We supply motors and drives to builders of CNC routers, engravers and dispensers. Their open-loop stepper axes lose steps under a hard cut, and the spoilt work comes back to us as complaints. We need a two-phase closed-loop hybrid stepper motor that bolts in where their present motors sit and reports its true position to our existing driver.

The driver supplies 24 to 50 V DC and up to 4.2 A per phase, and gives only the current that the load asks for. Full torque comes in bursts. The motors work indoors, among dust and chips, beside belts and screws that pull on the shaft. Cables get tugged during installation. This is a middle-priced product: buyers compare prices, but a failed axis costs them more than the motor.

| Need | Target or limit |
|---|---|
| Yearly volume | 50,000 |
| Holding torque, 4.2 A in both phases | 3 N m |
| Torque at 1,000 rpm on 48 V | at least 1 N m |
| Full step | 1.8° |
| Position signal | 1,000 lines a turn, channels A and B with complements, 5 V |
| Mounting | NEMA 23: 57 mm frame, 38.1 mm pilot, four holes on a 47.14 mm square for M5 screws with 8.5 mm heads |
| Shaft | 8 mm h6, 21 mm beyond the face, with a flat |
| Shaft load | 75 N sideways at 20 mm from the face; 15 N along it, either way |
| Length behind the face, cable bends included | 150 mm |
| Height over the cable outlet | 80 mm |
| Mass with plugs | 1.9 kg |
| Surroundings | 0 to 40 °C; no 2.5 mm wire may enter |
| Pull on each cable | 30 N, without load on inner joints |
| Plugs | four-pin GX16; three-row 15-pin D |

The designer's answer:

**What 3 N m asks of the magnets**

A 1.8° step means 50 rotor teeth. With eight poles, each phase has four coils. I take 21 turns a coil, so 84 a phase. Holding torque is then √2 × 50 × 84 × 4.2 A × Φ, and 3 N m needs a swing in magnet flux of Φ = ±0.12 mWb per pole.

A ring magnet of 33 x 14.2 mm has 697 mm² of face. At an assumed 0.9 T it gives 0.63 mWb. How far that flux spreads decides the rotor.

**Layout**

| Choice | Taken | Alternative | Why it loses |
|---|---|---|---|
| Rotor | three magnets, each between two 12.5 mm toothed segments | one magnet between two 37.5 mm segments | 0.63 mWb over 48 facing teeth of 0.88 x 37.5 mm is 0.4 T; over 12.5 mm it is 1.2 T |
| Rotor length | three stacks of 27.2 mm | four stacks | the motor grows from 132 to 159 mm, over the limit |
| Body | bare stator clamped between two bells | stator in a 2 mm sleeve | the stator shrinks to 52.4 mm; with torque following bore squared, the stack grows from 88 to about 102 mm |
| Position reader | reflective optical, on one side of the disc | forked reader round the disc's rim | the disc could no longer slide on along the shaft |
| Cable exit | forward, from a hood on top | straight back | a 6 mm cable bent at 24 mm radius adds about 27 mm: 159 mm |

A magnetic reader on the shaft end would be shorter, but its error of some tenths of a degree is several counts of 0.09°.

**An air gap of 0.07 mm**

The stator bore is 35 mm and the rotor 34.86 mm. Any offset adds to the magnets' side pull, so concentricity comes from few surfaces:

- The bore is honed after the winding is varnished.
- Each bell centres in that bore by a 35.01 mm spigot, with its bearing seat within 0.02 mm of it.
- The rotor is ground on its shaft.

The shaft is 303 stainless because it is non-magnetic. A magnetic core of 13.98 mm diameter has 153 mm²; at 1.8 T it would short 0.28 of each magnet's 0.63 mWb.

South segments are the same stamping turned over. The key tongue sits a quarter tooth pitch off, so turning a segment shifts its teeth by half a pitch. The 33 mm magnets stay just inside the tooth roots, at 33.04 mm.

**Winding and heat**

The wire is 0.7 mm enamelled copper. A phase takes about 17.5 m, so R = 0.0175 × 17.5 / 0.385 = 0.8 Ω. At 4.2 A in both phases that is 28 W cold and about 37 W after an 80 K rise. In 40 °C air the winding reaches 120 °C; the PET liners allow about 130 °C, and the class F wire 155 °C.

The encoder limits the case to 80 °C. About 0.033 m² of surface at 10 W/m²K sheds 13 W at 40 K rise. Full current therefore suits bursts, or a mounting plate that carries heat away. A case at 80 °C still burns skin, so it needs a hot-surface mark, which isn't in the model yet.

At 1,000 rpm the flux linkage implied by 3 N m gives about 53 V per phase, above the supply. Torque falls with speed and depends on how the driver advances the current.

**Shaft, bearings and the encoder gap**

The 75 N load acts 27 mm before the front bearing's centre, and the bearings stand 98 mm apart. The front one takes 75 × 125 / 98 = 96 N and the rear one 21 N. A 6000 bearing is rated at 4.6 kN dynamic. With 3 N m added, the shaft sees about 60 MPa where 8 mm steps to 10 mm, before stress concentration; 303 yields at about 240 MPa. A notch factor of 2.5 at that sharp step makes it about 150 MPa, below the 190 MPa or so that turned 303 bears in endless reversals.

A 50 N wave spring in front holds the rear bearing on its shoulder, so a 15 N pull cannot shift the rotor. This also fixes the encoder gap at 0.85 mm, inside the head's 0.5 to 1.25 mm. A harder pull flattens the spring after 0.3 mm and still leaves 0.55 mm. The disc hub stops on a shaft shoulder, so nobody has to set the gap.

**Holding the body together**

Four M2.5 tie screws run through the stator's side lands, 25.6 mm to either side of the centre. A 5.6 mm M3 pan head there would stand 0.2 mm outside the frame. At 400 MPa each screw clamps with 1.36 kN. Friction of 0.15 at 30 mm radius holds about 24 N m against 3 N m.

The screws are 103 mm long and made for this motor. They reach 5.2 mm into the rear bell, and the cover screws enter the same tapped holes from behind by 4 mm. Relieved corners along the body leave room for the M5 heads.

**Pieces and processes**

At 50,000 a year, dies and moulds pay for themselves.

| Piece | Material | Process and what it asks |
|---|---|---|
| Front and rear bells | aluminium A380 | die-cast, 1° outside and 2° core draft; seats and spigots turned |
| Encoder cover | aluminium A380 | die-cast, drilled, tapped |
| Stator and rotor sheets | electrical steel M400-50A, 0.5 mm | stamped; half-sheared pegs interlock them, the last sheet of each pack is pierced |
| Slot liners | PET film | die-cut, creased hot |
| Two winding insulators | PA6-GF30 | moulded; the rear one guides the crossovers |
| Coils | enamelled copper | needle-wound, one unbroken wire per phase |
| Shaft | stainless steel 303 | turned, milled, ground |
| Disc hub | aluminium 6061-T6 | bore, pilot and disc face turned in one chucking |
| Encoder bracket, cable hood | PA6-GF30 | moulded without slides |
| Encoder board | FR4 | etched, parts soldered on |
| Grommet | NBR | pressed in a shut mould |
| Tie screws | 23MnB4 | headed, rolled, hardened |

Bearings, magnets, wave spring, shim, code disc, read head, line driver, connectors, cables, solder sleeves, ferrules and the other screws are bought.

**Cables**

A ferrule crimped on each jacket bears on a bulkhead inside the hood, so a tug stops there. The power cores make a slack loop behind it, then drop through a notch in the rear bell to four soldered joints. The signal cores drop through a notch in the cover to a plug on the encoder board. The grommet is squeezed under the hood.

**Assembly and service**

1. Stack the stator, fit liners and insulators, wind, solder the leads, varnish and hone.
2. Bond the rotor on its shaft, grind, magnetise and press on the bearings.
3. Lay the front bell mouth up with shim and spring in its seat. Add the stator, lower in the rotor, and close with rear bell and tie screws.
4. Fit bracket, board and code wheel, then plug, cover, cables, grommet and hood.

For service, hood and cover come off and the encoder is open without disturbing the rotor.

**Check against the brief**

| Target | Verdict |
|---|---|
| 50,000 a year | suited to the processes; not costed, so whether it meets a middle price must be worked out before release |
| 3 N m holding | to be tested |
| 1 N m at 1,000 rpm | to be tested; the estimate of 1.2 N m isn't shown: with 53 V against 48 V, the winding's inductance and the driver's current advance must be worked out first |
| 1.8° step | met: 50 teeth, two phases |
| 1,000 lines, A and B | met: 304 an inch at 13.3 mm radius; the read head gives only A and B, so a 5 V differential line driver on the board adds their complements |
| NEMA 23 mounting | met: 56.4 mm frame, 38.1 mm pilot, 5.2 mm holes on a 47.14 mm square; the 0.5 mm blend behind the flange leaves the 8.5 mm heads 0.3 mm, where one of 0.8 mm would leave 0.03 mm, less than the screws' play of 0.1 mm |
| Shaft | met: 8 mm h6, 21 mm out, flat 15 mm long |
| 75 N and 15 N | shaft, bearings and preload hold, by the figures above; that the rotor stays clear in its 0.07 mm gap under side load is to be worked out from bearing play, seat fits and the magnets' pull, then tested |
| 150 mm length | met: 132 mm, cables leave forward |
| 80 mm height | met: 70 mm |
| 1.9 kg | about 1.8 kg by the volumes of the pieces; to be weighed |
| 0 to 40 °C | to be tested, with the case held under 80 °C |
| No 2.5 mm wire enters | met: the widest opening is the 1.3 mm ring round the shaft |
| 30 N cable pull | to be tested at the crimps |
| Plugs | met: GX16-4, rated 5 A against 4.2 A, and three-row DE-15 |

Some weak spots stay open. The small air gap depends on honing and clean assembly. Fine dust can pass the shaft, where only the bearing's shield stops it; a front bearing with rubbing seals, 6000-2RS, must be tried before release. There is no thermal sensor, so the duty must protect the encoder, and nothing enforces that yet: the driver must keep the mean heat to 13 W, full current for about a third of the time, or the motor must get a sensor. A jammed axis can go on drawing full current: 37 W / (0.033 m² × 10 W/m²K) is 112 K, which puts the case at about 150 °C in 40 °C air and burns whoever touches it. I therefore set a limit for the driver: when full current has flowed for 5 s and the encoder still shows the axis behind its command, it cuts the current and keeps it off until it is reset. Those 5 s put 185 J into 0.12 kg of copper, about 4 K. If the present driver cannot do this, its program must be changed before release, and the cut-off must be tried with the shaft blocked. There is no brake, so a vertical axis needs its own, which must close whenever the motor loses its current, also when the driver cuts it for a jam; otherwise the axis falls. That brake belongs to the machine, and a sheet packed with each motor must demand it; that sheet is still to be written.

design.py (build123d, millimetres) builds the pieces and their assembly, and ends with product, the parts list, where each made piece names the folder of its shop programs. Part 1 of 2:

FILE: design.py
"""Two-phase closed-loop hybrid stepper motor, NEMA 23, 3 N m, with a 1000-line optical encoder.

Motor coordinates: z runs along the shaft from the mounting face to the rear, y is up, toward the hood.
"""
import math

from build123d import *


# Frame
FRAME = 56.4  # NEMA 23
HALF = FRAME / 2
LAND = 37  # width of each side between the corner reliefs
LAND_R = 1
RELIEF_R = 5  # room for the heads of the mounting bolts
BELL_L = 12
STACK_L = 88
COVER_L = 20
STACK_Z = BELL_L
REAR_Z = STACK_Z + STACK_L
COVER_Z = REAR_Z + BELL_L
DRAFT = 1  # outer walls of castings and mouldings
CORE_DRAFT = 2
LEAD_IN = 0.4
ROOT_R = 0.5  # inside corners of mouldings
SEAM_EDGE = 0.3  # where the rear bell meets the cover
STACK_GROOVE = (2, 0.4, 2)
STACK_GROOVE_X = 11.5

# Mounting face, NEMA 23
FLANGE_T = 5
FLANGE_R = 3.5
FLANGE_EDGE = 0.7
FLANGE_ROOT_R = 0.5  # blend between the flange and the corner reliefs; it leaves the bolts' heads 0.3
MOUNT_PITCH = 47.14
MOUNT_D = 5.2
MOUNT_MOUTH_D = 5.8
PILOT_D = 38.1
PILOT_H = 1.6
PILOT_RELIEF_W = 2  # the relief at the pilot's foot runs out at the turning tool's clearance angle
PILOT_RELIEF_DEPTH = 0.1
OPENING_D = 10.6
OPENING_MOUTH_D = 11.8

# Tie screws, cover screws and hood screws: M2.5
SCREW_D = 2.5
SCREW_PITCH = 0.45
SCREW_HOLE_D = 2.8
TIE_X = 25.6
TIE_Y = 16
TIE_L = 103
TIE_THREAD_L = 10
TIE_HEAD = (4.5, 1.7)  # across, high: JIS B1111
TIE_HEAD_R = 0.8
TIE_CROSS = (2.8, 0.6, 1.1)  # span, width, depth; straight flanks
TIP_EDGE = 0.3
PAN_HEAD = (5, 2.1)  # ISO 7045
TIE_POCKET_W = 6.6
TIE_POCKET_DEPTH = 2.2
TIE_POCKET_R = 0.6
TIE_POCKET_MOUTH_R = 1.2

# Inside of the bells
RECESS_A = 26.4  # centre to the flats of the octagon round the coil ends
RECESS_R = 2
FLOOR_R = 1
FRONT_RECESS = 8.5
REAR_RECESS = 10
HUB_D = 36.2
SPIGOT_D = 35.01  # k6: centres the bell in the stator's honed bore without play
SPIGOT_LIMITS = (-0.008, 0.008)
SPIGOT_H = 1.5
SEAT_D = 26.01  # H7 for bearing 6000
SEAT_LIMITS = (-0.01, 0.011)
SEAT_POSITION = 0.02  # to the spigot: it keeps the rotor in the middle of the air gap
FRONT_SEAT_Z = 1.3
REAR_SEAT_DEPTH = 9
REAR_OPENING_D = 20
LEAD_NOTCH_W = 8  # between the two cables
REGISTER_D = 52  # ring that centres the cover
REGISTER_BORE = 48
REGISTER_H = 1.5

# Bearings 6000-2Z with C3 clearance, and their preload
BEARING_BORE = 10
BEARING_D = 26
BEARING_W = 8
INNER_RING_D = 15.1
SHIELD_BORE = 15.7
SHIELD_D = 22.6
RING_EDGE = 0.3
BALL_CIRCLE = 18
BALL_D = 4.76
BALL_PLAY = 0.03
SHIM = (19, 25.9, 1)  # bore, outside, thickness; picked in steps of 0.1 before closing, by the gauged lengths of the stack under the tie screws' load and of the rotor over its outer rings
WAVE_SPRING = (19, 25.6, 0.35)
WAVE_SPRING_H = 0.65  # fitted, 1.35 when free; pulled flat, it stops the rotor after 0.3, with the code disc clear of the head
WAVE_SPRING_PRESS = 0.2
WAVE_SPRING_Z = FRONT_SEAT_Z + SHIM[2]
FRONT_BEARING_Z = WAVE_SPRING_Z + WAVE_SPRING_H
REAR_BEARING_Z = REAR_Z + REAR_SEAT_DEPTH - BEARING_W

# Laminations
SHEET_T = 0.5
STATOR_SHEETS = round(STACK_L / SHEET_T)
BORE_D = 35
AIR_GAP = 0.07
ROTOR_D = BORE_D - 2 * AIR_GAP
POLES = 8
POLE_STEP = 360 / POLES
POLE_W = 5
SHOE_A = 19.4  # centre to the back of a pole shoe
YOKE_A = 25.2  # centre to the floor of a slot
SLOT_R = 0.5
POLE_TEETH = 6
POLE_TOOTH_STEP = 6.9
ROTOR_TEETH = 50
ROTOR_TOOTH_STEP = 360 / ROTOR_TEETH
TOOTH_ANGLE = 0.4 * ROTOR_TOOTH_STEP
TOOTH_DEPTH = 0.9
TOOTH_FLANK = 8  # the teeth widen toward their roots
SHOE_ANGLE = (POLE_TEETH - 1) * POLE_TOOTH_STEP + TOOTH_ANGLE
PEG_D = 2  # half-sheared pegs interlock the sheets
PEG_H = 0.25
PEG_FIT = 0.02  # the pits and holes are this much tighter
STATOR_PEG_X = 15.5
STATOR_PEG_Y = 25.4
ROTOR_PEG_R = 11.5
ROTOR_BORE = 14.03
KEY_W = 2.96
KEY_TIP = 6.15
KEY_OFFSET = ROTOR_TOOTH_STEP / 4  # a segment that is turned over stands half a tooth off

# Rotor
STACKS = 3
SEGMENT_SHEETS = 25
SEGMENT_L = SEGMENT_SHEETS * SHEET_T  # at most: the die stacks to height, and leaves a sheet out when the strip runs thick
MAGNET = (14.2, 33, 2.2)  # bore, outside, thickness
ROTOR_STACK_L = 2 * SEGMENT_L + MAGNET[2]
ROTOR_FRONT_GAP = 1  # to the front spigot; the 2.4 left before the rear one takes the glue lines and the scatter of packs and magnets
ROTOR_Z = STACK_Z + SPIGOT_H + ROTOR_FRONT_GAP

# Shaft
SHAFT_D = 8  # NEMA 23 output, 8 h6
SHAFT_LIMITS = (-0.009, 0)
SHAFT_OUT = 21
SHAFT_EDGE = 0.3
CENTRE_HOLE_D = 2.6
FLAT_DEPTH = 0.5
FLAT_L = 15
SHAFT_ANGLE = -15
JOURNAL_D = 10.004  # k5
JOURNAL_LIMITS = (-0.003, 0.003)
JOURNAL_Z = 2.2
COLLAR_D = 16
ROTOR_SEAT_D = 13.98  # stiff against the magnets' side pull
KEYWAY_W = 3
KEYWAY_FLOOR = 6.1
NECK_D = 8.5  # its end is the shoulder that the disc hub stops on
NECK_Z = REAR_BEARING_Z + BEARING_W + 0.6
STUB_D = 5.98
STUB_FLAT_L = 5
SHAFT_END_Z = 128

# Winding
LINER_T = 0.25
LINER_LIP = 6.4  # how far the liner reaches along the shoe, from the pole's middle
LINER_LAP = 1.5  # it stands out of the stack at both ends, and into the insulators
LINER_L = STACK_L + 2 * LINER_LAP
LINER_PLAY = 0.15  # to the insulators' feet and tongues
INSULATOR_WALL = 1
INSULATOR_H = 5.4
INSULATOR_DRAFT = 0.5
INSULATOR_EDGE = 0.3  # lead-in of feet and tongues
FOOT_H = LINER_LAP + 0.3  # clears the liners on a stack that is a sheet short
WALL_A = YOKE_A - LINER_T  # the coil lies between the insulator's wall and guard
GUARD_A = SHOE_A + LINER_T
SADDLE_W = POLE_W + 2 * LINER_T  # it covers the liners' ends
SADDLE_H = 1.25  # it is half round, about this height
GUARD_W = 12.6
TONGUE_L = 6
TONGUE_W = 5.5
TONGUE_T = 1.1
LEAD_WALL_H = 8.5  # the rear insulator's wall stands between the crossovers and the bell
GUIDE_W = 1.2  # a stepped rib in each corner of that wall carries two crossovers apart
GUIDE_R = 23.7
GUIDE_STEPS = [(24.6, 7.3), (25.9, 6.2)]  # radius of the riser and height of the tread: upper, lower
BRIDGE_W = LEAD_NOTCH_W - 0.8  # fills the front of the rear bell's notch, under the grommet
WIRE_D = 0.7
WIRE_STEP = 0.75
LAYERS = 4
LANES = 7  # wires side by side between yoke and shoe; the first takes the start lead
CROWN_H = SADDLE_H + SADDLE_W / 2 + LAYERS * WIRE_STEP
TIP_H = 2.5  # behind the stack, where the wire runs on from a coil
SLEEVE_D = 2.2
SLEEVE_L = 6
SLEEVE_AS = {0: 21.15, 45: 21.9}  # on the level poles, on the slanted ones
SLEEVE_H = CROWN_H + 1  # a joint lies in the groove between two turns

# Encoder
BRACKET_D = 44
BRACKET_T = 2
BRACKET_SPIGOT = (16.5, 19.8, 2)  # bore, outside, height
BRACKET_TUBE = (12.4, 16.4)
BRACKET_LIP_D = 14.4
BRACKET_SCREW_D = 2
BRACKET_SCREW_L = 6
BRACKET_SCREW_Y = 15.25
BRACKET_HOLE_D = 2.3
BRACKET_THREAD_DEPTH = 6.5
POST_X = 19.5
POST_D = 5
POST_H = 5.5
POST_HOLE_D = 1.8
BOARD_D = 46
BOARD_T = 1.6
BOARD_TOP = 22  # straight edge at the socket
BOARD_BORE = 14.6
BOARD_HOLE_D = 2.4
BOARD_Z = COVER_Z + POST_H
PARTS_Z = BOARD_Z + BOARD_T
TRACK_R = 13.3  # 1000 lines at 304 lines an inch
READ_HEAD = (4, 3.4, 1)
LINE_DRIVER = (4.4, 5, 1.2)  # TSSOP-16, without its leads
LINE_DRIVER_LEADS = (6.4, 0.25, 0.4)  # across both sides, wide, high
LINE_DRIVER_PITCH = 0.65
LINE_DRIVER_Y = 19  # taller than the head, so it stands outside the disc
READ_GAP = 0.85  # in the middle of the head's range, 0.5 to 1.25; nothing taller than the head stands under the disc
DISC = (9.05, 30, 0.6)  # bore, outside, thickness
DISC_Z = PARTS_Z + READ_HEAD[2] + READ_GAP
DISC_HUB_BORE = 6
DISC_HUB_PILOT = (9, 1)  # across, long
DISC_HUB_FLANGE = (16, 1)
DISC_HUB_D = 13
DISC_HUB_L = 6
STUB_Z = DISC_Z + DISC[2] - DISC_HUB_PILOT[1]  # the shaft's shoulder sets the read gap
SET_SCREW_D = 3
SET_SCREW_L = 4
SET_SCREW_Z = 3.2
SOCKET = (12, 6, 3.7)  # JST ZH, six ways, side entry
PLUG = (9, 5.5, 2.7)
PLUG_DEPTH = 4
PLUG_FIT = 0.06
CONTACT_PITCH = 1.5

# Encoder cover
COVER_ROOM_A = 26.15
COVER_FLOOR = 2.5
COVER_HAUNCH = 3.5
COVER_ROOM_R = 5
COVER_EDGE_R = 0.5
COVER_POCKET_DEPTH = 4
COVER_SCREW_L = 20
COVER_NOTCH = (12, 11)  # wide, long

# Cable hood: x across, y to the rear, z up from its front lower edge
HOOD_Z = 96.5
HOOD_W = 35
HOOD_L = 33
HOOD_BASE_H = 7.4
HOOD_H = 13.6
ROOF_FOOT_W = 27.6
ROOF_TOP_W = 22.6
HOOD_WALL = 2
HOOD_EDGE_R = 0.6
HOOD_SCREW_X = 14.5
HOOD_SCREW_YS = (7.5, 24.5)
HOOD_SCREW_L = 8
HOOD_SEAT_H = 4
HOOD_RECESS_W = 5.8
CABLE_D = 6
CABLE_X = 5.5
CABLE_H = 5.8
ARCH_R = 3.9
GROMMET_T = 4.5
GROMMET_W = 19.6
GROMMET_SQUEEZE = 0.8  # with the tight bores, over a fifth of the rubber above and below a cable
GROMMET_NOSE_FIT = 0.3
GROMMET_BORE = 5.2
GROMMET_SLIT = 0.5  # lets a cable in from below, and shuts under the hood
BULKHEAD_T = 1.6  # backs the grommet, and takes the cables' pull from their ferrules
BULKHEAD_Y = HOOD_WALL + GROMMET_T + 0.2
BULKHEAD_LIFT = 0.3
BULKHEAD_DRAFT = 0.5
BULKHEAD_SLOT_R = CABLE_D / 2 + 0.1
FERRULE_FLANGE = (8.6, 0.6)  # square, thick; the screw boss beside it stops it turning
FERRULE = (5.5, 6.6, 3.5)  # bore and across the flats as crimped, long
FERRULE_Y = BULKHEAD_Y + BULKHEAD_T + 0.08

# Plugs at the cables' ends
GX_RING = 4  # contacts on the circle
GX_MID = 0  # contacts in the middle, 0 or 1
GX_PC = 7.6  # contacts' circle
GX_PIND = 1.5  # pin diameter of the socket
GX_THREAD = 16  # ring thread, pitch 1 mm
GX_RINGD = 19  # ring diameter
GX_RINGZ = 3.5  # from the front end to the ring
GX_STOP = 10.5  # from the front end to the socket's end, plugged in
GX_SLEEVE = 12.9  # diameter that enters the socket
GX_BODY = 17  # body diameter
GX_L = 39  # length without cable
GX_CABLE = 7  # thickest cable
D_PLUG = (33, 15, 42)  # DE-15, three rows
D_PLUG_SHELL = (16.9, 8.4, 6)
D_PLUG_BACK = (19, 10.6, 4)  # the shell's back, which the hood is moulded round
D_PLUG_BOOT_L = 10
D_PLUG_GROOVES = (3, 0.8, 0.6)  # round the boot: how many, wide, deep
JACK_PITCH = 25
JACK_D = 2.8  # 4-40
JACK_WAIST_D = 2.2

BASE = (Align.CENTER, Align.CENTER, Align.MIN)
TIE_PLACES = [(x, y) for x in (-TIE_X, TIE_X) for y in (-TIE_Y, TIE_Y)]
MOUNT_PLACES = [(x * MOUNT_PITCH / 2, y * MOUNT_PITCH / 2) for x in (-1, 1) for y in (-1, 1)]
STATOR_PEGS = [(x, y) for x in (-STATOR_PEG_X, STATOR_PEG_X) for y in (-STATOR_PEG_Y, STATOR_PEG_Y)]
ROTOR_PEGS = [(ROTOR_PEG_R, 0), (0, ROTOR_PEG_R), (-ROTOR_PEG_R, 0), (0, -ROTOR_PEG_R)]
BRACKET_SCREWS = [(0, -BRACKET_SCREW_Y), (0, BRACKET_SCREW_Y)]
POSTS = [(-POST_X, 0), (POST_X, 0)]
HOOD_SCREWS = [(x, y) for x in (-HOOD_SCREW_X, HOOD_SCREW_X) for y in HOOD_SCREW_YS]
HOOD_TAP_DEPTH = 8  # through the top wall
BELL_HOOD_SCREW_Z = HOOD_Z + HOOD_SCREW_YS[0] - REAR_Z
COVER_HOOD_SCREW_Z = HOOD_Z + HOOD_SCREW_YS[1] - COVER_Z
COVER_PAD_L = HOOD_Z + HOOD_L - COVER_Z


def tan(degrees):
    return math.tan(math.radians(degrees))


def polar(radius, degrees):
    return radius * math.cos(math.radians(degrees)), radius * math.sin(math.radians(degrees))


def turned(point, degrees):
    """A point of the x-y plane, turned about the shaft."""
    c, s = polar(1, degrees)
    return point[0] * c - point[1] * s, point[0] * s + point[1] * c


def body_outline():
    """The square frame with its four relieved corners."""
    with BuildSketch() as outline:
        Rectangle(FRAME, FRAME)
        with GridLocations(FRAME, FRAME, 2, 2):
            RectangleRounded(FRAME - LAND, FRAME - LAND, RELIEF_R, mode=Mode.SUBTRACT)
        fillet([v for v in outline.vertices() if max(abs(v.X), abs(v.Y)) > HALF - LAND_R], LAND_R)
    return outline.sketch


def octagon(to_flats, corner_r=0):
    with BuildSketch() as outline:
        RegularPolygon(to_flats, POLES, major_radius=False, rotation=POLE_STEP / 2)
        if corner_r:
            fillet(outline.vertices(), corner_r)
    return outline.sketch


def ring(bore, outside, height):
    with BuildPart() as part:
        Cylinder(outside / 2, height, align=BASE)
        Hole(bore / 2)
    return part.part


def coil_recess(depth, notch_w=0):
    """The room for the coil ends in a bell, sunk below z = 0 round the bearing hub."""
    with BuildPart() as recess:
        with BuildSketch():
            add(octagon(RECESS_A, RECESS_R))
            if notch_w:
                with Locations((0, HALF)):
                    RectangleRounded(notch_w, 12, RECESS_R)
        extrude(amount=-depth, taper=CORE_DRAFT)
        with Locations((0, 0, -depth)):
            Cone(HUB_D / 2 + depth * tan(CORE_DRAFT), HUB_D / 2, depth, align=BASE, mode=Mode.SUBTRACT)
        fillet(recess.faces().sort_by(Axis.Z)[0].edges(), FLOOR_R)
    return recess.part


def spigot():
    with BuildPart() as part:
        Cylinder(SPIGOT_D / 2, SPIGOT_H, align=BASE)
        chamfer(part.edges().sort_by(Axis.Z)[-1], LEAD_IN)
    return part.part


def hood_pad(length, stock):
    """The machined seat that levels the drafted top of a casting under the hood; its stock has draft."""
    with BuildPart() as pad:
        with BuildSketch(Plane.YZ):
            top = HALF + stock
            Polygon((HALF - LAND_R, 0), (top + bool(stock) * length * tan(DRAFT), 0), (top, length), (HALF - LAND_R, length), align=None)
        extrude(amount=HOOD_W / 2 - LAND_R, both=True)
    return pad.part


def tie_pockets():
    """The seats of the tie screws' heads in the mounting face, open to the sides."""
    mouth = HALF + 0.3
    with BuildPart() as pockets:
        with BuildSketch(Plane.XY.offset(TIE_POCKET_DEPTH)) as outline:
            with Locations(*[(x + math.copysign(TIE_POCKET_W / 2, x), y) for x, y in TIE_PLACES]):
                SlotCenterToCenter(TIE_POCKET_W, TIE_POCKET_W)
            with GridLocations(2 * mouth + TIE_POCKET_W, 2 * TIE_Y, 2, 2):
                RectangleRounded(TIE_POCKET_W, 2 * TIE_POCKET_W, TIE_POCKET_MOUTH_R)
            fillet([v for v in outline.vertices() if math.isclose(abs(v.X), mouth) and math.isclose(abs(abs(v.Y) - TIE_Y), TIE_POCKET_W / 2)], TIE_POCKET_MOUTH_R)
        extrude(amount=-TIE_POCKET_DEPTH - 1, taper=-CORE_DRAFT)
        fillet(pockets.edges().group_by(Axis.Z)[-1], TIE_POCKET_R)
    return pockets.part


def flange_blends():
    """The blend in each corner relief, at the back of the flange."""
    corner, draft = LAND / 2, FLANGE_ROOT_R * tan(DRAFT)
    with BuildPart() as relief:
        with BuildSketch(Plane.XY.offset(FLANGE_T)):
            with Locations((corner, corner)):
                RectangleRounded(HALF, HALF, RELIEF_R, align=(Align.MIN, Align.MIN))
        extrude(amount=BELL_L, taper=-DRAFT)
        fillet(relief.faces().sort_by(Axis.Z)[0].edges(), FLANGE_ROOT_R)
    with BuildPart() as blend:
        with Locations((corner - LAND_R, corner - LAND_R, FLANGE_T)):
            Box(HALF - corner, HALF - corner, FLANGE_ROOT_R + draft, align=(Align.MIN,) * 3)
        add(relief.part, mode=Mode.SUBTRACT)
    return [Rot(Z=angle) * blend.part for angle in range(0, 360, 90)]


def front_bell_form(stock=0):
    """The cast form, with stock on both faces: flange, relieved body, screw pockets and the room for the coil ends."""
    with BuildPart() as bell:
        with BuildSketch(Plane.XY.offset(FLANGE_T)):
            RectangleRounded(FRAME, FRAME, FLANGE_R)
        extrude(amount=-FLANGE_T - stock, taper=DRAFT)
        chamfer(bell.faces().sort_by(Axis.Z)[0].edges(), FLANGE_EDGE + stock)
        extrude(Pos(Z=FLANGE_T) * body_outline(), BELL_L - FLANGE_T + stock, taper=DRAFT)
        add(flange_blends())
        add(tie_pockets(), mode=Mode.SUBTRACT)
        with Locations((0, 0, BELL_L + stock)):
            add(coil_recess(FRONT_RECESS + stock), mode=Mode.SUBTRACT)
    return bell.part


def make_front_bell():
    """z = 0 is the mounting face."""
    with BuildPart() as bell:
        add(front_bell_form())
        with Locations((0, 0, -PILOT_H)):
            Cylinder(PILOT_D / 2, PILOT_H, align=BASE)
        chamfer(bell.faces().sort_by(Axis.Z)[0].edges(), LEAD_IN)
        with BuildSketch(Plane.XZ):
            Polygon((PILOT_D / 2, 0), (PILOT_D / 2 + PILOT_RELIEF_W, 0), (PILOT_D / 2, PILOT_RELIEF_DEPTH), align=None)
        revolve(axis=Axis.Z, mode=Mode.SUBTRACT)
        with Locations((0, 0, BELL_L)):
            add(spigot())
        with Locations((0, 0, BELL_L + SPIGOT_H)):
            CounterSinkHole(SEAT_D / 2, SEAT_D / 2 + LEAD_IN, BELL_L + SPIGOT_H - FRONT_SEAT_Z, 90)
        with Locations(Plane.YX.offset(PILOT_H)):
            CounterSinkHole(OPENING_D / 2, OPENING_MOUTH_D / 2, FLANGE_T, 90)
        with Locations(Plane.YX):
            with Locations(*MOUNT_PLACES):
                CounterSinkHole(MOUNT_D / 2, MOUNT_MOUTH_D / 2, BELL_L, 90)
        with Locations(*TIE_PLACES):
            Hole(SCREW_HOLE_D / 2)
    return bell.part


def hood_holes(z):
    """Where the hood's screws enter the top of a casting, pointing down."""
    return [Plane((x, HALF, z), z_dir=(0, -1, 0)) for x in (-HOOD_SCREW_X, HOOD_SCREW_X)]


def rear_bell_form(stock=0):
    """The cast form, with stock on both faces and on top; the phase leads leave by a notch in the top wall."""
    with BuildPart() as bell:
        extrude(Pos(Z=-stock) * body_outline(), BELL_L + stock, taper=DRAFT)
        chamfer(bell.faces().sort_by(Axis.Z)[-1].edges(), SEAM_EDGE)
        if stock:
            extrude(bell.faces().sort_by(Axis.Z)[-1], stock, taper=DRAFT)
        with Locations((0, 0, -stock)):
            add(hood_pad(BELL_L + 2 * stock, stock))
            add(coil_recess(REAR_RECESS + stock, LEAD_NOTCH_W), rotation=(0, 180, 0), mode=Mode.SUBTRACT)
    return bell.part


def make_rear_bell():
    """z = 0 bears on the stack."""
    with BuildPart() as bell:
        add(rear_bell_form())
        with Locations(Rot(Y=180)):
            add(spigot())
        with Locations((0, 0, BELL_L)):
            add(ring(REGISTER_BORE, REGISTER_D, REGISTER_H))
        chamfer(bell.faces().sort_by(Axis.Z)[-1].outer_wire().edges(), LEAD_IN)
        with Locations(Plane.YX.offset(SPIGOT_H)):
            CounterSinkHole(SEAT_D / 2, SEAT_D / 2 + LEAD_IN, SPIGOT_H + REAR_SEAT_DEPTH, 90)
        with Locations((0, 0, BELL_L)):
            CounterSinkHole(REAR_OPENING_D / 2, REAR_OPENING_D / 2 + LEAD_IN, BELL_L, 90)
            with Locations(*BRACKET_SCREWS):
                Hole(BRACKET_SCREW_D / 2, BRACKET_THREAD_DEPTH)
        with Locations(*TIE_PLACES):  # each takes a tie screw from the front and a cover screw from the rear
            Hole(SCREW_D / 2)
        with Locations(*hood_holes(BELL_HOOD_SCREW_Z)):
            Hole(SCREW_D / 2, HOOD_TAP_DEPTH)
    return bell.part


def cover_room():
    with BuildPart() as room:
        extrude(octagon(COVER_ROOM_A, COVER_ROOM_R), COVER_L - COVER_FLOOR, taper=CORE_DRAFT)
        chamfer(room.faces().sort_by(Axis.Z)[-1].edges(), COVER_HAUNCH)
    return room.part


def cover_notch():
    """The way out for the feedback leads."""
    with BuildPart() as notch:
        with BuildSketch():
            with Locations((0, HALF)):
                Rectangle(COVER_NOTCH[0], HALF)
        extrude(amount=COVER_NOTCH[1], taper=CORE_DRAFT)
        fillet(notch.edges().group_by(Axis.Z)[-1].filter_by(Axis.Y), FLOOR_R)
    return notch.part


def encoder_cover_form(stock=0):
    """The cast form, with stock on top: a cup with sunk seats for the screw heads, open to the sides and the reliefs."""
    with BuildPart() as cover:
        extrude(body_outline(), COVER_L, taper=DRAFT)
        fillet(cover.faces().sort_by(Axis.Z)[-1].edges(), COVER_EDGE_R)
        add(hood_pad(COVER_PAD_L, stock))
        with BuildSketch(Plane.XY.offset(COVER_L - COVER_POCKET_DEPTH)):
            with GridLocations(2 * TIE_X + TIE_POCKET_W, 2 * TIE_Y + TIE_POCKET_W, 2, 2):
                RectangleRounded(2 * TIE_POCKET_W, 2 * TIE_POCKET_W, TIE_POCKET_W / 2)
        extrude(amount=COVER_POCKET_DEPTH + 1, taper=-CORE_DRAFT, mode=Mode.SUBTRACT)
        add([cover_room(), cover_notch()], mode=Mode.SUBTRACT)
    return cover.part


def make_encoder_cover():
    """z = 0 bears on the rear bell."""
    with BuildPart() as cover:
        add(encoder_cover_form())
        with Locations(*TIE_PLACES):
            Hole(SCREW_HOLE_D / 2)
        with Locations(*hood_holes(COVER_HOOD_SCREW_Z)):
            Hole(SCREW_D / 2, HOOD_TAP_DEPTH)
    return cover.part


def tooth_gap(radius, step, way):
    """Corners of the gap between two teeth, on +x; way is 1 in a bore and -1 on a rim."""
    x, y = polar(radius, (step - TOOTH_ANGLE) / 2)
    floor = y - TOOTH_DEPTH * tan(TOOTH_FLANK)
    return [(x, -y), (x + way * TOOTH_DEPTH, -floor), (x + way * TOOTH_DEPTH, floor), (x, y)]


def slot_corners(inset=0):
    """Corners of the slot between the poles at 0 and 45 degrees: foot of the first pole, its root, the apex, and back."""
    side, shoe, yoke = POLE_W / 2 + inset, SHOE_A + inset, YOKE_A - inset
    apex = (yoke, yoke * tan(POLE_STEP / 2))
    return [(shoe, side), (yoke, side), apex, turned((yoke, -side), POLE_STEP), turned((shoe, -side), POLE_STEP)]


def slot_mouth():
    """The two tips of the shoes' backs."""
    tip = SHOE_A * tan(SHOE_ANGLE / 2)
    return (SHOE_A, tip), turned((SHOE_A, -tip), POLE_STEP)


def groove_corners(x):
    """A groove in the top edge of a stator sheet, from left to right."""
    width, depth, _ = STACK_GROOVE
    return [(x - width / 2, HALF), (x, HALF - depth), (x + width / 2, HALF)]


def stator_outline():
    """Eight poles of six teeth round an octagon of slots."""
    first, last = slot_mouth()
    with BuildSketch() as slot:
        Polygon((0, 0), first, *slot_corners(), last, align=None)
        fillet([v for v in slot.vertices() if min(math.dist((v.X, v.Y), c) for c in slot_corners()) < 0.01], SLOT_R)
    with BuildSketch() as groove:
        Polygon(*groove_corners(0), (0, FRAME), align=None)
        fillet(groove.vertices().sort_by(Axis.Y)[0], STACK_GROOVE[2])
    gap_angles = [pole * POLE_STEP + (k - POLE_TEETH / 2) * POLE_TOOTH_STEP for pole in range(POLES) for k in range(1, POLE_TEETH)]
    with BuildSketch() as outline:
        add(body_outline())
        with Locations(*[Rot(Z=angle) * Pos(X=x) for angle in (0, 180) for x in (-STACK_GROOVE_X, STACK_GROOVE_X)]):
            add(groove.sketch, mode=Mode.SUBTRACT)
        Circle(BORE_D / 2, mode=Mode.SUBTRACT)
        with PolarLocations(0, POLES):
            add(slot.sketch, mode=Mode.SUBTRACT)
        with Locations(*[Rot(Z=angle) for angle in gap_angles]):
            Polygon((BORE_D / 2 - 1, 0), *tooth_gap(BORE_D / 2, POLE_TOOTH_STEP, 1), align=None, mode=Mode.SUBTRACT)
        with Locations(*TIE_PLACES):
            Circle(SCREW_HOLE_D / 2, mode=Mode.SUBTRACT)
    return outline.sketch


def rotor_outline():
    """Fifty teeth round a bore with a key tongue on +x."""
    with BuildSketch() as outline:
        Circle(ROTOR_D / 2)
        with PolarLocations(0, ROTOR_TEETH, start_angle=KEY_OFFSET):
            Polygon((ROTOR_D / 2 + 1, 0), *tooth_gap(ROTOR_D / 2, ROTOR_TOOTH_STEP, -1)[::-1], align=None, mode=Mode.SUBTRACT)
        Circle(ROTOR_BORE / 2, mode=Mode.SUBTRACT)
        with Locations((KEY_TIP, 0)):
            RectangleRounded(KEY_W, KEY_W, SHEET_T / 2, align=(Align.MIN, Align.CENTER))
    return outline.sketch


def lamination(outline, pegs, pierced):
    """Pegs stand up from each sheet into the pits of the next; the last sheet of a pack is pierced instead."""
    with BuildPart() as sheet:
        extrude(outline, SHEET_T)
        with Locations(*pegs):
            if pierced:
                Hole((PEG_D - PEG_FIT) / 2)
            else:
                Cylinder(PEG_D / 2, SHEET_T + PEG_H, align=BASE)
                Cylinder((PEG_D - PEG_FIT) / 2, PEG_H, align=BASE, mode=Mode.SUBTRACT)
    return sheet.part


def make_stator_lamination():
    return lamination(stator_outline(), STATOR_PEGS, pierced=False)


def make_stator_end_lamination():
    return lamination(stator_outline(), STATOR_PEGS, pierced=True)


def make_rotor_lamination():
    return lamination(rotor_outline(), ROTOR_PEGS, pierced=False)


def make_rotor_end_lamination():
    return lamination(rotor_outline(), ROTOR_PEGS, pierced=True)


def liner_corners(inset):
    return [(SHOE_A + inset, LINER_LIP), *slot_corners(inset), turned((SHOE_A + inset, -LINER_LIP), POLE_STEP)]


def make_slot_liner():
    """Polyester film, creased to line the slot between the poles at 0 and 45 degrees."""
    with BuildPart() as liner:
        with BuildSketch():
            with BuildLine():
                outer, inner = liner_corners(0), liner_corners(LINER_T)
                FilletPolyline(*outer, radius=SLOT_R)
                FilletPolyline(*inner, radius=SLOT_R - LINER_T)
                Line(outer[0], inner[0])
                Line(outer[-1], inner[-1])
            make_face()
        extrude(amount=LINER_L, dir=(0, 0, 1))
    return liner.part


def saddle_profile(inset=0):
    with BuildSketch() as profile:
        with Locations((0, SADDLE_H)):
            Circle(SADDLE_W / 2 - inset)
        split(bisect_by=Plane.XZ.offset(-FOOT_H), keep=Keep.BOTTOM)
    return profile.sketch


def saddle_hollows():
    """What is cored out of the saddles, from inside their feet."""
    hollow = extrude(Plane.YZ.offset(GUARD_A) * saddle_profile(INSULATOR_WALL + LINER_T + LINER_PLAY), WALL_A - GUARD_A, dir=(1, 0, 0), mode=Mode.PRIVATE)
    return [Rot(Z=k * POLE_STEP) * hollow for k in range(POLES)]


def insulator_pole():
    """What an insulator has for the pole on +x and the slot after it: a foot between the liners' ends, a saddle over them, a guard and a tongue."""
    inner, outer, foot_w = GUARD_A - INSULATOR_WALL, WALL_A + INSULATOR_WALL, POLE_W - 2 * LINER_PLAY
    back = WALL_A - LINER_PLAY
    front, apex = back - TONGUE_T, (back, back * tan(POLE_STEP / 2))
    edge = apex[1] - TONGUE_W / 2
    with BuildSketch(Plane.XY.offset(FOOT_H)) as outline:
        Polygon((back, edge), apex, turned((back, -edge), POLE_STEP), turned((front, -edge), POLE_STEP), (front, front * tan(POLE_STEP / 2)), (front, edge), align=None)
        fillet(outline.vertices().sort_by_distance(apex)[0], SLOT_R)
    with BuildPart() as tongue:
        extrude(outline.sketch, -FOOT_H - TONGUE_L, taper=INSULATOR_DRAFT)
        chamfer(tongue.faces().sort_by(Axis.Z)[0].edges(), INSULATOR_EDGE)
        with Locations((0, 0), polar(INSULATOR_WALL / 2, POLE_STEP / 2)):  # the pad that it hangs from
            add(extrude(outline.sketch, INSULATOR_WALL, mode=Mode.PRIVATE))
    with BuildPart() as pole:
        with Locations(((inner + outer) / 2, 0)):
            Box(outer - inner, foot_w, FOOT_H, align=BASE)
            chamfer(pole.edges().group_by(Axis.Z)[0].filter_by(Axis.X), INSULATOR_EDGE)
            Box(WALL_A - GUARD_A, foot_w - 2 * INSULATOR_WALL, FOOT_H, align=BASE, mode=Mode.SUBTRACT)
        extrude(Plane.YZ.offset(inner + INSULATOR_WALL / 2) * saddle_profile(), outer - inner - INSULATOR_WALL, dir=(1, 0, 0))
        with BuildSketch(Plane.XY.offset(FOOT_H)):
            with Locations((inner + INSULATOR_WALL / 2, 0)):
                Rectangle(INSULATOR_WALL, GUARD_W)
        extrude(amount=INSULATOR_H - FOOT_H, taper=INSULATOR_DRAFT)
    return [pole.part, tongue.part]


def insulator_form(wall_h):
    """z = 0 lies on the stack: eight poles in a wall round the coil ends."""
    with BuildPart() as insulator:
        extrude(Pos(Z=FOOT_H) * octagon(WALL_A + INSULATOR_WALL, RECESS_R), wall_h - FOOT_H, taper=INSULATOR_DRAFT)
        extrude(Pos(Z=FOOT_H) * octagon(WALL_A, SLOT_R), wall_h - FOOT_H, taper=-INSULATOR_DRAFT, mode=Mode.SUBTRACT)
        for k in range(POLES):
            add(insulator_pole(), rotation=(0, 0, k * POLE_STEP))
        add(saddle_hollows(), mode=Mode.SUBTRACT)
    return insulator.part


def make_winding_insulator():
    return insulator_form(INSULATOR_H)


def wire_guide():
    """A rib on +x that steps down toward the wall; a taut crossover lies on each tread, against its riser."""
    ends = [*(radius for radius, _ in GUIDE_STEPS), (WALL_A + INSULATOR_WALL / 2) / polar(1, POLE_STEP / 2)[0]]
    heights = [LEAD_WALL_H, *(height for _, height in GUIDE_STEPS)]
    with BuildPart() as guide:
        for end, height in zip(ends, heights):
            with BuildSketch(Plane.XY.offset(FOOT_H)):
                with Locations((GUIDE_R, 0)):
                    Rectangle(end - GUIDE_R, GUIDE_W, align=(Align.MIN, Align.CENTER))
            extrude(amount=height - FOOT_H, taper=INSULATOR_DRAFT)
    return guide.part


def make_lead_insulator():
    """The rear insulator: a high wall with guides for the crossovers, a gap for the cores, and a bridge in the bell's notch."""
    outer = WALL_A + INSULATOR_WALL
    with BuildPart() as insulator:
        add(insulator_form(LEAD_WALL_H))
        guide = wire_guide()
        with PolarLocations(0, POLES, start_angle=POLE_STEP / 2):
            add(guide)
        with BuildSketch(Plane.XY.offset(INSULATOR_H)):
            with Locations((0, outer)):
                Rectangle(BRIDGE_W, 3 * INSULATOR_WALL)
        extrude(amount=LEAD_WALL_H - INSULATOR_H, taper=-CORE_DRAFT, mode=Mode.SUBTRACT)
        with BuildSketch(Plane.XY.offset(FOOT_H)) as bridge:
            with Locations((0, HALF)):
                Rectangle(BRIDGE_W, HALF - outer + INSULATOR_WALL / 2, align=(Align.CENTER, Align.MAX))
        extrude(bridge.sketch, INSULATOR_H - FOOT_H, taper=INSULATOR_DRAFT)
        extrude(bridge.sketch, -FOOT_H, taper=INSULATOR_DRAFT)
        with BuildSketch(Plane.XY.offset(INSULATOR_H)):
            with Locations((0, outer)):
                Rectangle(BRIDGE_W - 2 * INSULATOR_WALL, HALF - outer - INSULATOR_WALL, align=(Align.CENTER, Align.MIN))
        extrude(amount=FOOT_H - INSULATOR_H, taper=INSULATOR_DRAFT, mode=Mode.SUBTRACT)
    return insulator.part


def coil_sides(hand=1):
    """Where each straight of the wire lies beside the pole on +x, in winding order. The turns change lane at the front, and layer at the rear."""
    turns = [(0, k, k + 1) for k in range(LANES - 1)]
    for layer in range(1, LAYERS):
        turns += [(layer, k, k - 1) for k in range(LANES - 1, 1, -1)] if layer % 2 else [(layer, k, k + 1) for k in range(1, LANES - 1)]
    return [(WALL_A - (lane + 0.55) * WIRE_STEP, hand * side * (SADDLE_W / 2 + (layer + 0.5) * WIRE_STEP)) for layer, *lanes in turns for lane, side in zip(lanes, (-1, 1))]


def make_coil():
    """21 turns of enamelled wire in four layers; z = 0 is the front of the stack."""
    sides = [Vector(side) for side in coil_sides()]
    front, rear, tip = [Vector(0, 0, z) for z in (-SADDLE_H, STACK_L + SADDLE_H, STACK_L + TIP_H)]
    with BuildPart() as coil:
        with BuildLine() as path:
            start = sides[0] + tip
            for k, (here, there) in enumerate(zip(sides, sides[1:])):
                end = rear if k % 2 else front
                straight = Line(start, here + end)
                start = there + end
                TangentArc(straight @ 1, start, tangent=straight % 1)
            Line(start, sides[-1] + tip)
        with BuildSketch(Plane.XY.offset(STACK_L + TIP_H)):
            with Locations(sides[0]):
                Circle(WIRE_D / 2)
        sweep(path=path.wire())
    return coil.part


def make_reverse_coil():
    """Wound the other way round, for every second pole of a phase."""
    with BuildPart() as coil:
        add(mirror(make_coil(), Plane.XZ, mode=Mode.PRIVATE))
    return coil.part


def make_lead_joint():
    """A soldered splice in its shrunk sleeve."""
    with BuildPart() as sleeve:
        Cylinder(SLEEVE_D / 2, SLEEVE_L, rotation=(90, 0, 0))
        chamfer(sleeve.edges().filter_by(GeomType.CIRCLE), LEAD_IN)
    return sleeve.part


def shaft_steps():
    """Diameter and end of each step, from the front."""
    return [(SHAFT_D, JOURNAL_Z), (JOURNAL_D, FRONT_BEARING_Z + BEARING_W), (COLLAR_D, ROTOR_Z), (ROTOR_SEAT_D, REAR_BEARING_Z), (JOURNAL_D, NECK_Z), (NECK_D, STUB_Z), (STUB_D, SHAFT_END_Z)]


def make_shaft():
    """z = 0 lies in the mounting face; flats and keyway face +x."""
    with BuildPart() as shaft:
        start = -SHAFT_OUT
        for diameter, end in shaft_steps():
            with Locations((0, 0, start)):
                Cylinder(diameter / 2, end - start, align=BASE)
            start = end
        chamfer([face.outer_wire().edge() for face in shaft.faces().filter_by(Plane.XY)], SHAFT_EDGE)
        with Locations(Plane.XY.offset(-SHAFT_OUT), Plane.YX.offset(-SHAFT_END_Z)):
            Cone(CENTRE_HOLE_D / 2, 0, CENTRE_HOLE_D / 2 / tan(30), align=BASE, mode=Mode.SUBTRACT)
        with Locations((SHAFT_D / 2 - FLAT_DEPTH, 0, -SHAFT_OUT)):
            Box(FLAT_DEPTH, SHAFT_D, FLAT_L, align=(Align.MIN, Align.CENTER, Align.MIN), mode=Mode.SUBTRACT)
        with Locations((STUB_D / 2 - FLAT_DEPTH, 0, SHAFT_END_Z)):
            Box(FLAT_DEPTH, STUB_D, STUB_FLAT_L, align=(Align.MIN, Align.CENTER, Align.MAX), mode=Mode.SUBTRACT)
        with BuildSketch(Plane.YZ.offset(KEYWAY_FLOOR)):
            with Locations((0, (ROTOR_Z + REAR_BEARING_Z) / 2)):
                SlotCenterToCenter(REAR_BEARING_Z - ROTOR_Z, KEYWAY_W, rotation=90)
        extrude(amount=COLLAR_D, mode=Mode.SUBTRACT)
    return shaft.part


def make_rotor_magnet():
    return ring(*MAGNET)


def make_bearing_inner_ring():
    with BuildPart() as inner:
        add(ring(BEARING_BORE, INNER_RING_D, BEARING_W))
        chamfer(inner.edges().filter_by(GeomType.CIRCLE).group_by(SortBy.RADIUS)[0], RING_EDGE)
        with Locations((0, 0, BEARING_W / 2)):
            Torus(BALL_CIRCLE / 2, BALL_D / 2 + BALL_PLAY, mode=Mode.SUBTRACT)
    return inner.part


def make_bearing_outer_ring():
    with BuildPart() as outer:
        add(ring(SHIELD_BORE, BEARING_D, BEARING_W))
        chamfer(outer.edges().filter_by(GeomType.CIRCLE).group_by(SortBy.RADIUS)[-1], RING_EDGE)
        with Locations((0, 0, 0), (0, 0, BEARING_W)):
            Cylinder(SHIELD_D / 2, 2 * RING_EDGE, mode=Mode.SUBTRACT)
        with Locations((0, 0, BEARING_W / 2)):
            Torus(BALL_CIRCLE / 2, BALL_D / 2)
    return outer.part


def make_shim():
    return ring(*SHIM)


def make_wave_spring():
    bore, outside, thickness = WAVE_SPRING
    swing = (WAVE_SPRING_H + WAVE_SPRING_PRESS - thickness) / 2
    rims = [Edge.make_spline([(*polar(d / 2, a), swing + polar(swing, 3 * a)[0]) for a in range(0, 360, 10)], periodic=True) for d in (bore, outside)]
    with BuildPart() as spring:
        extrude(Face.make_surface_from_curves(*rims), amount=thickness, dir=(0, 0, 1))
    return spring.part


def make_encoder_bracket():
    """z = 0 lies on the rear bell; a tube centres the board and two posts take its screws."""
    spigot_bore, spigot_d, spigot_h = BRACKET_SPIGOT
    tube_bore, tube_d = BRACKET_TUBE
    with BuildPart() as bracket:
        with BuildSketch():
            Circle(BRACKET_D / 2)
            with Locations(*POSTS):
                Circle(POST_D / 2 + 1)
        extrude(amount=BRACKET_T, taper=DRAFT)
        with BuildSketch(Plane.XY.offset(BRACKET_T)):
            Circle(tube_d / 2)
            with Locations(*POSTS):
                Circle(POST_D / 2)
        extrude(amount=POST_H - BRACKET_T, taper=DRAFT)
        plate = bracket.faces().filter_by(Plane.XY).group_by(Axis.Z)[1][0]
        fillet(plate.inner_wires().edges(), ROOT_R)
        with Locations((0, 0, POST_H)):
            Cylinder(BRACKET_LIP_D / 2, BOARD_T, align=BASE)
        with BuildSketch():
            Circle(spigot_d / 2)
            Circle(spigot_bore / 2, mode=Mode.SUBTRACT)
        extrude(amount=-spigot_h)
        under_tube = bracket.faces().filter_by(Plane.XY).group_by(Axis.Z)[1].sort_by(SortBy.AREA)[0]
        fillet(under_tube.edges(), ROOT_R)
        chamfer(bracket.faces().sort_by(Axis.Z)[0].outer_wire().edges(), LEAD_IN)
        chamfer(bracket.faces().sort_by(Axis.Z)[-1].edges(), LEAD_IN / 2)
        with BuildSketch(Plane.XY.offset(POST_H + BOARD_T)):
            Circle(tube_bore / 2 - 0.1)
        extrude(amount=-POST_H - BOARD_T, taper=-DRAFT, mode=Mode.SUBTRACT)
        with Locations(*BRACKET_SCREWS):
            Hole(BRACKET_HOLE_D / 2)
        with Locations(*POSTS):
            Hole(POST_HOLE_D / 2)
    return bracket.part


def make_encoder_board():
    with BuildPart() as board:
        with BuildSketch():
            Circle(BOARD_D / 2)
            with Locations((0, BOARD_TOP)):
                Rectangle(BOARD_D, BOARD_D, align=(Align.CENTER, Align.MIN), mode=Mode.SUBTRACT)
        extrude(amount=BOARD_T)
        Hole(BOARD_BORE / 2)
        with Locations(*POSTS):
            Hole(BOARD_HOLE_D / 2)
    return board.part


def make_read_head():
    with BuildPart() as head:
        Box(*READ_HEAD, align=BASE)
    return head.part


def make_line_driver():
    """It makes the complements of channels A and B; eight leads on each side."""
    with BuildPart() as driver:
        Box(*LINE_DRIVER, align=BASE)
        with GridLocations(0, LINE_DRIVER_PITCH, 1, 8):
            Box(*LINE_DRIVER_LEADS, align=BASE)
    return driver.part


def make_board_socket():
    """Its mouth lies at y = 0; the rib on the plug runs in the slot of its roof."""
    with BuildPart() as socket:
        Box(*SOCKET, align=(Align.CENTER, Align.MAX, Align.MIN))
        with Locations((0, 0, SOCKET[2] / 2)):
            Box(PLUG[0] - PLUG_FIT, 2 * PLUG_DEPTH, PLUG[2] - PLUG_FIT, mode=Mode.SUBTRACT)
            Box(CONTACT_PITCH, 2 * PLUG_DEPTH, SOCKET[2], align=BASE, mode=Mode.SUBTRACT)
    return socket.part


def make_board_plug():
    """Its nose lies at y = 0."""
    with BuildPart() as plug:
        Box(*PLUG, align=(Align.CENTER, Align.MIN, Align.CENTER))
        Box(CONTACT_PITCH - 0.2, PLUG[1], SOCKET[2] / 2, align=(Align.CENTER, Align.MIN, Align.MIN))
    return plug.part


def make_code_disc():
    return ring(*DISC)


def make_disc_hub():
    """z = 0 is the face that the disc is bonded to."""
    with BuildPart() as hub:
        with Locations((0, 0, -DISC_HUB_PILOT[1])):
            Cylinder(DISC_HUB_PILOT[0] / 2, DISC_HUB_PILOT[1], align=BASE)
        Cylinder(DISC_HUB_FLANGE[0] / 2, DISC_HUB_FLANGE[1], align=BASE)
        Cylinder(DISC_HUB_D / 2, DISC_HUB_L, align=BASE)
        Hole(DISC_HUB_BORE / 2)
        ends = hub.faces().sort_by(Axis.Z)
        chamfer(ends[0].edges() + ends[-1].edges(), SHAFT_EDGE)
        with Locations(Plane.YZ):
            with Locations((0, SET_SCREW_Z)):
                Cylinder(SET_SCREW_D / 2, DISC_HUB_D, align=BASE, mode=Mode.SUBTRACT)
    return hub.part


def hood_shell(inset):
    """Base and roof of the hood; with an inset, the room inside it."""
    base_h, top = HOOD_BASE_H - inset, HOOD_H - inset
    front = inset + base_h * tan(DRAFT)
    slope = (ROOF_FOOT_W - ROOF_TOP_W) / 2 / (HOOD_H - HOOD_BASE_H)
    top_w = ROOF_TOP_W - 2 * inset * (math.hypot(1, slope) - slope)
    with BuildPart() as shell:
        with BuildSketch():
            with Locations((0, HOOD_L / 2)):
                Rectangle(HOOD_W - 2 * inset, HOOD_L - 2 * inset)
        extrude(amount=base_h, taper=DRAFT)
        with BuildSketch(Plane.XY.offset(base_h)):
            with Locations((0, front)):
                Rectangle(top_w + 2 * slope * (top - base_h), HOOD_L - 2 * front, align=(Align.CENTER, Align.MIN))
        with BuildSketch(Plane.XY.offset(top)):
            with Locations((0, inset + top * tan(DRAFT))):
                Rectangle(top_w, HOOD_L - 2 * front - (top - base_h), align=(Align.CENTER, Align.MIN))
        loft()
    return shell.part


def hood_recesses(grow):
    """The four U-shaped screw recesses, open to the sides, grown by a wall."""
    with BuildSketch() as outline:
        with Locations(*[(x + math.copysign(HOOD_RECESS_W / 2, x), y) for x, y in HOOD_SCREWS]):
            SlotCenterToCenter(HOOD_RECESS_W, HOOD_RECESS_W + 2 * grow)
    return outline.sketch


def cable_arches(radius):
    """The two openings of the hood's front wall or bulkhead, which widen toward its foot."""
    with BuildSketch() as outline:
        with Locations((-CABLE_X, 0), (CABLE_X, 0)):
            Trapezoid(2 * (radius + CABLE_H * tan(DRAFT)), CABLE_H, 90 - DRAFT, align=(Align.CENTER, Align.MIN))
            with Locations((0, CABLE_H)):
                Circle(radius)
    return outline.sketch


def hood_bulkhead():
    """The wall behind the grommet; it drops over both jackets, in front of their ferrules."""
    with BuildPart() as bulkhead:
        with BuildSketch(Plane.XY.offset(BULKHEAD_LIFT)):
            with Locations((0, BULKHEAD_Y)):
                Rectangle(HOOD_W, BULKHEAD_T, align=(Align.CENTER, Align.MIN))
        extrude(amount=HOOD_H, taper=-BULKHEAD_DRAFT)
        extrude(Plane.XZ * cable_arches(BULKHEAD_SLOT_R), -HOOD_L, mode=Mode.SUBTRACT)
    return bulkhead.part


def hood_room():
    """The hollow of the hood, less the screw bosses and the bulkhead."""
    with BuildPart() as room:
        add(hood_shell(HOOD_WALL))
        fillet(room.faces().sort_by(Axis.Z)[-1].edges(), ROOT_R)
        extrude(Pos(Z=HOOD_SEAT_H - HOOD_WALL) * hood_recesses(0.8 * HOOD_WALL), HOOD_H, taper=-DRAFT, mode=Mode.SUBTRACT)
        extrude(hood_recesses(0), HOOD_SEAT_H, taper=-DRAFT, mode=Mode.SUBTRACT)
        add(hood_bulkhead(), mode=Mode.SUBTRACT)
    return room.part


def make_cable_hood():
    with BuildPart() as hood:
        add(hood_shell(0))
        fillet(hood.faces().sort_by(Axis.Z)[-1].edges(), HOOD_EDGE_R)
        extrude(Pos(Z=HOOD_SEAT_H) * hood_recesses(0), HOOD_H, taper=-DRAFT, mode=Mode.SUBTRACT)
        add(hood_room(), mode=Mode.SUBTRACT)
        extrude(Plane.XZ * cable_arches(ARCH_R), -HOOD_WALL - 1, mode=Mode.SUBTRACT)
        with Locations(*HOOD_SCREWS):
            Hole(SCREW_HOLE_D / 2)
    return hood.part


def make_grommet():
    """y is up; the noses fill the hood's arches, and the plate behind them is squeezed under its roof."""
    with BuildPart() as grommet:
        with BuildSketch() as plate:
            Rectangle(GROMMET_W, HOOD_H - HOOD_WALL + GROMMET_SQUEEZE, align=(Align.CENTER, Align.MIN))
            fillet(plate.vertices().group_by(Axis.Y)[-1], FLOOR_R)
        extrude(amount=-GROMMET_T)
        extrude(cable_arches(ARCH_R + GROMMET_NOSE_FIT), HOOD_WALL)
        with Locations((-CABLE_X, CABLE_H), (CABLE_X, CABLE_H)):
            Hole(GROMMET_BORE / 2)
            Box(GROMMET_SLIT, CABLE_H, 2 * GROMMET_T, align=(Align.CENTER, Align.MAX, Align.CENTER), mode=Mode.SUBTRACT)
    return grommet.part


def make_cable_ferrule():
    """Crimped to a hexagon on a cable's jacket; z = 0 bears on the bulkhead."""
    (width, thickness), (bore, flats, length) = FERRULE_FLANGE, FERRULE
    with BuildPart() as ferrule:
        with BuildSketch():
            RectangleRounded(width, width, thickness)
        extrude(amount=thickness)
        with BuildSketch():
            RegularPolygon(flats / 2, 6, major_radius=False, rotation=30)
        extrude(amount=length)
        Hole(bore / 2)
    return ferrule.part


def pan_screw(diameter, length, head):
    """A pan head screw with a cross recess; the shank points to -z."""
    head_d, head_h = head
    with BuildPart() as screw:
        with Locations((0, 0, -length)):
            Cylinder(diameter / 2, length, align=BASE)
        chamfer(screw.edges().sort_by(Axis.Z)[0], 0.12 * diameter)
        Cylinder(head_d / 2, head_h, align=BASE)
        fillet(screw.faces().sort_by(Axis.Z)[-1].edges(), 0.6 * head_h)
        for angle in (0, 90):
            with BuildSketch(Plane.XZ.rotated((0, 0, angle))):
                Polygon((-0.32 * head_d, head_h), (-0.08 * head_d, 0.2 * head_h), (0.08 * head_d, 0.2 * head_h), (0.32 * head_d, head_h), align=None)
            extrude(amount=0.07 * head_d, both=True, mode=Mode.SUBTRACT)
    return screw.part


def cross_corners():
    """The cross recess of a tie screw, open at its middle for the driver's point."""
    tip, side = TIE_CROSS[0] / 2, TIE_CROSS[1] / 2
    return [turned(p, angle) for angle in range(0, 360, 90) for p in ((2 * side, -side), (tip, -side), (tip, side), (2 * side, side))]

def make_tie_screw():
    """Longer than any stock M2.5 screw; the shank points to -z."""
    with BuildPart() as screw:
        with Locations((0, 0, -TIE_L)):
            Cylinder(SCREW_D / 2, TIE_L, align=BASE)
        chamfer(screw.edges().sort_by(Axis.Z)[0], TIP_EDGE)
        Cylinder(TIE_HEAD[0] / 2, TIE_HEAD[1], align=BASE)
        fillet(screw.faces().sort_by(Axis.Z)[-1].edges(), TIE_HEAD_R)
        with BuildSketch(Plane.XY.offset(TIE_HEAD[1])):
            Polygon(*cross_corners(), align=None)
        extrude(amount=-TIE_CROSS[2], mode=Mode.SUBTRACT)
    return screw.part


def make_cover_screw():
    return pan_screw(SCREW_D, COVER_SCREW_L, PAN_HEAD)


def make_hood_screw():
    return pan_screw(SCREW_D, HOOD_SCREW_L, PAN_HEAD)


def make_bracket_screw():
    return pan_screw(BRACKET_SCREW_D, BRACKET_SCREW_L, (4, 1.6))


def make_board_screw():
    return pan_screw(2.2, 6.5, (4.2, 1.8))


def make_set_screw():
    with BuildPart() as screw:
        with Locations((0, 0, -SET_SCREW_L)):
            Cylinder(SET_SCREW_D / 2, SET_SCREW_L, align=BASE)
        chamfer(screw.edges().sort_by(Axis.Z)[0], 0.12 * SET_SCREW_D)
        with BuildSketch():
            RegularPolygon(SET_SCREW_D / 4, 6, major_radius=False)
        extrude(amount=-0.4 * SET_SCREW_L, mode=Mode.SUBTRACT)
    return screw.part


def make_gx_body():
    back = GX_STOP + 3.7
    with BuildPart() as body:
        Cylinder(GX_SLEEVE / 2, back, align=(Align.CENTER, Align.CENTER, Align.MIN))
        with Locations((0, 0, GX_STOP + 0.2)):  # keeps the ring on
            Cylinder(GX_SLEEVE / 2 + 0.7, 1.3, align=(Align.CENTER, Align.CENTER, Align.MIN))
        with Locations((0, GX_SLEEVE / 2 - 0.2, 0)):  # the key
            Box(1.8, 0.9, GX_STOP, align=(Align.CENTER, Align.CENTER, Align.MIN))
        with BuildSketch(Plane.XZ):
            Polygon((0, back), (GX_BODY / 2, back), (GX_BODY / 2, GX_L - 11), (GX_CABLE / 2 + 2, GX_L - 8), (GX_CABLE / 2 + 2, GX_L), (0, GX_L), align=None)
        revolve(axis=Axis.Z)
        with Locations((0, 0, GX_L - 3.5)):  # the cable clamp: two ears, drawn together by two screws
            Box(GX_BODY, 5, 5)
            Box(GX_BODY + 1, 1.2, 8, mode=Mode.SUBTRACT)
        with Locations(*[Location((s * (GX_BODY / 2 - 1.6), -2.5, GX_L - 3.5), (90, 0, 0)) for s in (-1, 1)]):
            Cylinder(1.5, 1.2, align=(Align.CENTER, Align.CENTER, Align.MIN))
        with Locations(*[(s * (GX_BODY / 2 - 1.6), -3.7, GX_L - 3.5) for s in (-1, 1)]):
            Box(3, 1.2, 0.6, mode=Mode.SUBTRACT)
        Cylinder(GX_CABLE / 2, 3 * GX_L, mode=Mode.SUBTRACT)
        Cylinder(GX_SLEEVE / 2 - 0.7, back, align=(Align.CENTER, Align.CENTER, Align.MIN), mode=Mode.SUBTRACT)
    return body.part


def make_gx_ring():
    with BuildPart() as ring:
        with BuildSketch(Plane.XY.offset(GX_RINGZ)):
            Circle(GX_RINGD / 2)
            with PolarLocations(GX_RINGD / 2, 30):  # the grip
                Rectangle(0.7, 0.8, mode=Mode.SUBTRACT)
        extrude(amount=GX_STOP + 3.6 - GX_RINGZ)
        Cylinder(GX_THREAD / 2 + 0.04, GX_STOP + 1.6, align=(Align.CENTER, Align.CENTER, Align.MIN), mode=Mode.SUBTRACT)
        Cylinder(GX_SLEEVE / 2 + 0.1, 3 * GX_L, mode=Mode.SUBTRACT)
    return ring.part


def make_gx_insert():
    with BuildPart() as insert:
        with BuildSketch(Plane.XY.offset(0.4)):
            Circle(GX_SLEEVE / 2 - 0.73)
            with PolarLocations(GX_PC / 2, GX_RING, start_angle=90 + 180 / GX_RING):
                Circle(GX_PIND / 2 + 0.38, mode=Mode.SUBTRACT)
            if GX_MID:
                Circle(GX_PIND / 2 + 0.38, mode=Mode.SUBTRACT)
        extrude(amount=GX_STOP + 2)
    return insert.part


def make_gx_contacts():
    with BuildPart() as contacts:
        for size, mode, depth in ((GX_PIND / 2 + 0.35, Mode.ADD, GX_STOP + 2), (GX_PIND / 2 + 0.03, Mode.SUBTRACT, GX_STOP)):
            with BuildSketch(Plane.XY.offset(0.6)):
                with PolarLocations(GX_PC / 2, GX_RING, start_angle=90 + 180 / GX_RING):
                    Circle(size)
                if GX_MID:
                    Circle(size)
            extrude(amount=depth, mode=mode)
    return contacts.part


def d_shell_back():
    width, thickness, depth = D_PLUG_BACK
    with BuildPart() as back:
        Box(width, thickness, depth, align=BASE)
        with Locations((0, 0, depth - 1)):  # lip
            Box(width + 1, thickness + 1, 1, align=BASE)
    return back.part


def make_feedback_plug():
    """Moulded hood of the DE-15 plug: z = 0 carries the shell, the cable leaves along +z."""
    (width, thickness, length), (grooves, groove_w, groove_depth) = D_PLUG, D_PLUG_GROOVES
    boot_r, tip_r = CABLE_D / 2 + 2.5, CABLE_D / 2 + 1
    with BuildPart() as plug:
        with BuildSketch():
            RectangleRounded(width, thickness, 3)
        extrude(amount=length / 3)
        with BuildSketch(Plane.XY.offset(length / 3)):
            RectangleRounded(JACK_PITCH - 6, thickness, 3)
        with BuildSketch(Plane.XY.offset(length - D_PLUG_BOOT_L)):
            RectangleRounded(thickness, thickness - 3, 3)
        loft()
        with Locations((0, 0, length - D_PLUG_BOOT_L)):
            Cone(boot_r, tip_r, D_PLUG_BOOT_L, align=BASE)
        for along in ((k + 1) / (grooves + 1) for k in range(grooves)):
            with Locations((0, 0, length - along * D_PLUG_BOOT_L)):
                add(ring(2 * (tip_r + along * (boot_r - tip_r) - groove_depth), thickness, groove_w), mode=Mode.SUBTRACT)
        with Locations((0, 0, length)):
            Hole(CABLE_D / 2, 8)
        with GridLocations(JACK_PITCH, 0, 2, 1):
            Hole(JACK_WAIST_D / 2 + 0.1)
        add(d_shell_back(), mode=Mode.SUBTRACT)
    return plug.part


def make_feedback_plug_shell():
    width, thickness, depth = D_PLUG_SHELL
    with BuildPart() as shell:
        with BuildSketch():
            RectangleRounded(D_PLUG[0] - 2, D_PLUG[1] - 2.5, 1)
            with GridLocations(JACK_PITCH, 0, 2, 1):
                Circle(1.5, mode=Mode.SUBTRACT)
        extrude(amount=-0.8)
        for wall, mode in ((0.4, Mode.ADD), (0, Mode.SUBTRACT)):
            with BuildSketch(Plane.XY.offset(-0.8)) as mouth:
                Trapezoid(width + 1 + 2 * wall, thickness + 2 * wall, 80)
                fillet(mouth.vertices(), 2.5 + wall)
            extrude(amount=-depth, mode=mode)
        with BuildSketch(Plane.XY.offset(-0.8)):
            with Locations(*[((k - 2.25 + row % 2 / 2) * 2.29, (row - 1) * 1.98) for row in range(3) for k in range(5)]):
                Circle(0.38)
        extrude(amount=1 - depth)
        add(d_shell_back())
    return shell.part


def make_jack_screw():
    """Thumb screw of the D plug, captive by its waist."""
    with BuildPart() as screw:
        with Locations((0, 0, -4)):
            Cylinder(JACK_D / 2, 4, align=BASE)
        Cylinder(JACK_WAIST_D / 2, D_PLUG[2] / 3, align=BASE)
        with BuildSketch(Plane.XY.offset(D_PLUG[2] / 3)):
            Circle(2.8)
            with PolarLocations(2.8, 12):
                Rectangle(0.6, 0.6, mode=Mode.SUBTRACT)
        extrude(amount=16)
    return screw.part


# Where things stand
MOTOR = Plane((0, 0, HALF), x_dir=(-1, 0, 0), z_dir=(0, 1, 0)).location
ROTOR = MOTOR * Rot(Z=SHAFT_ANGLE)
HOOD = Pos(0, HOOD_Z, FRAME)
OVER = Rot(X=180)
POWER_PLUG = Plane((-130, 136, GX_RINGD / 2), x_dir=(1, 0, 0), z_dir=(0, -1, 0)).location
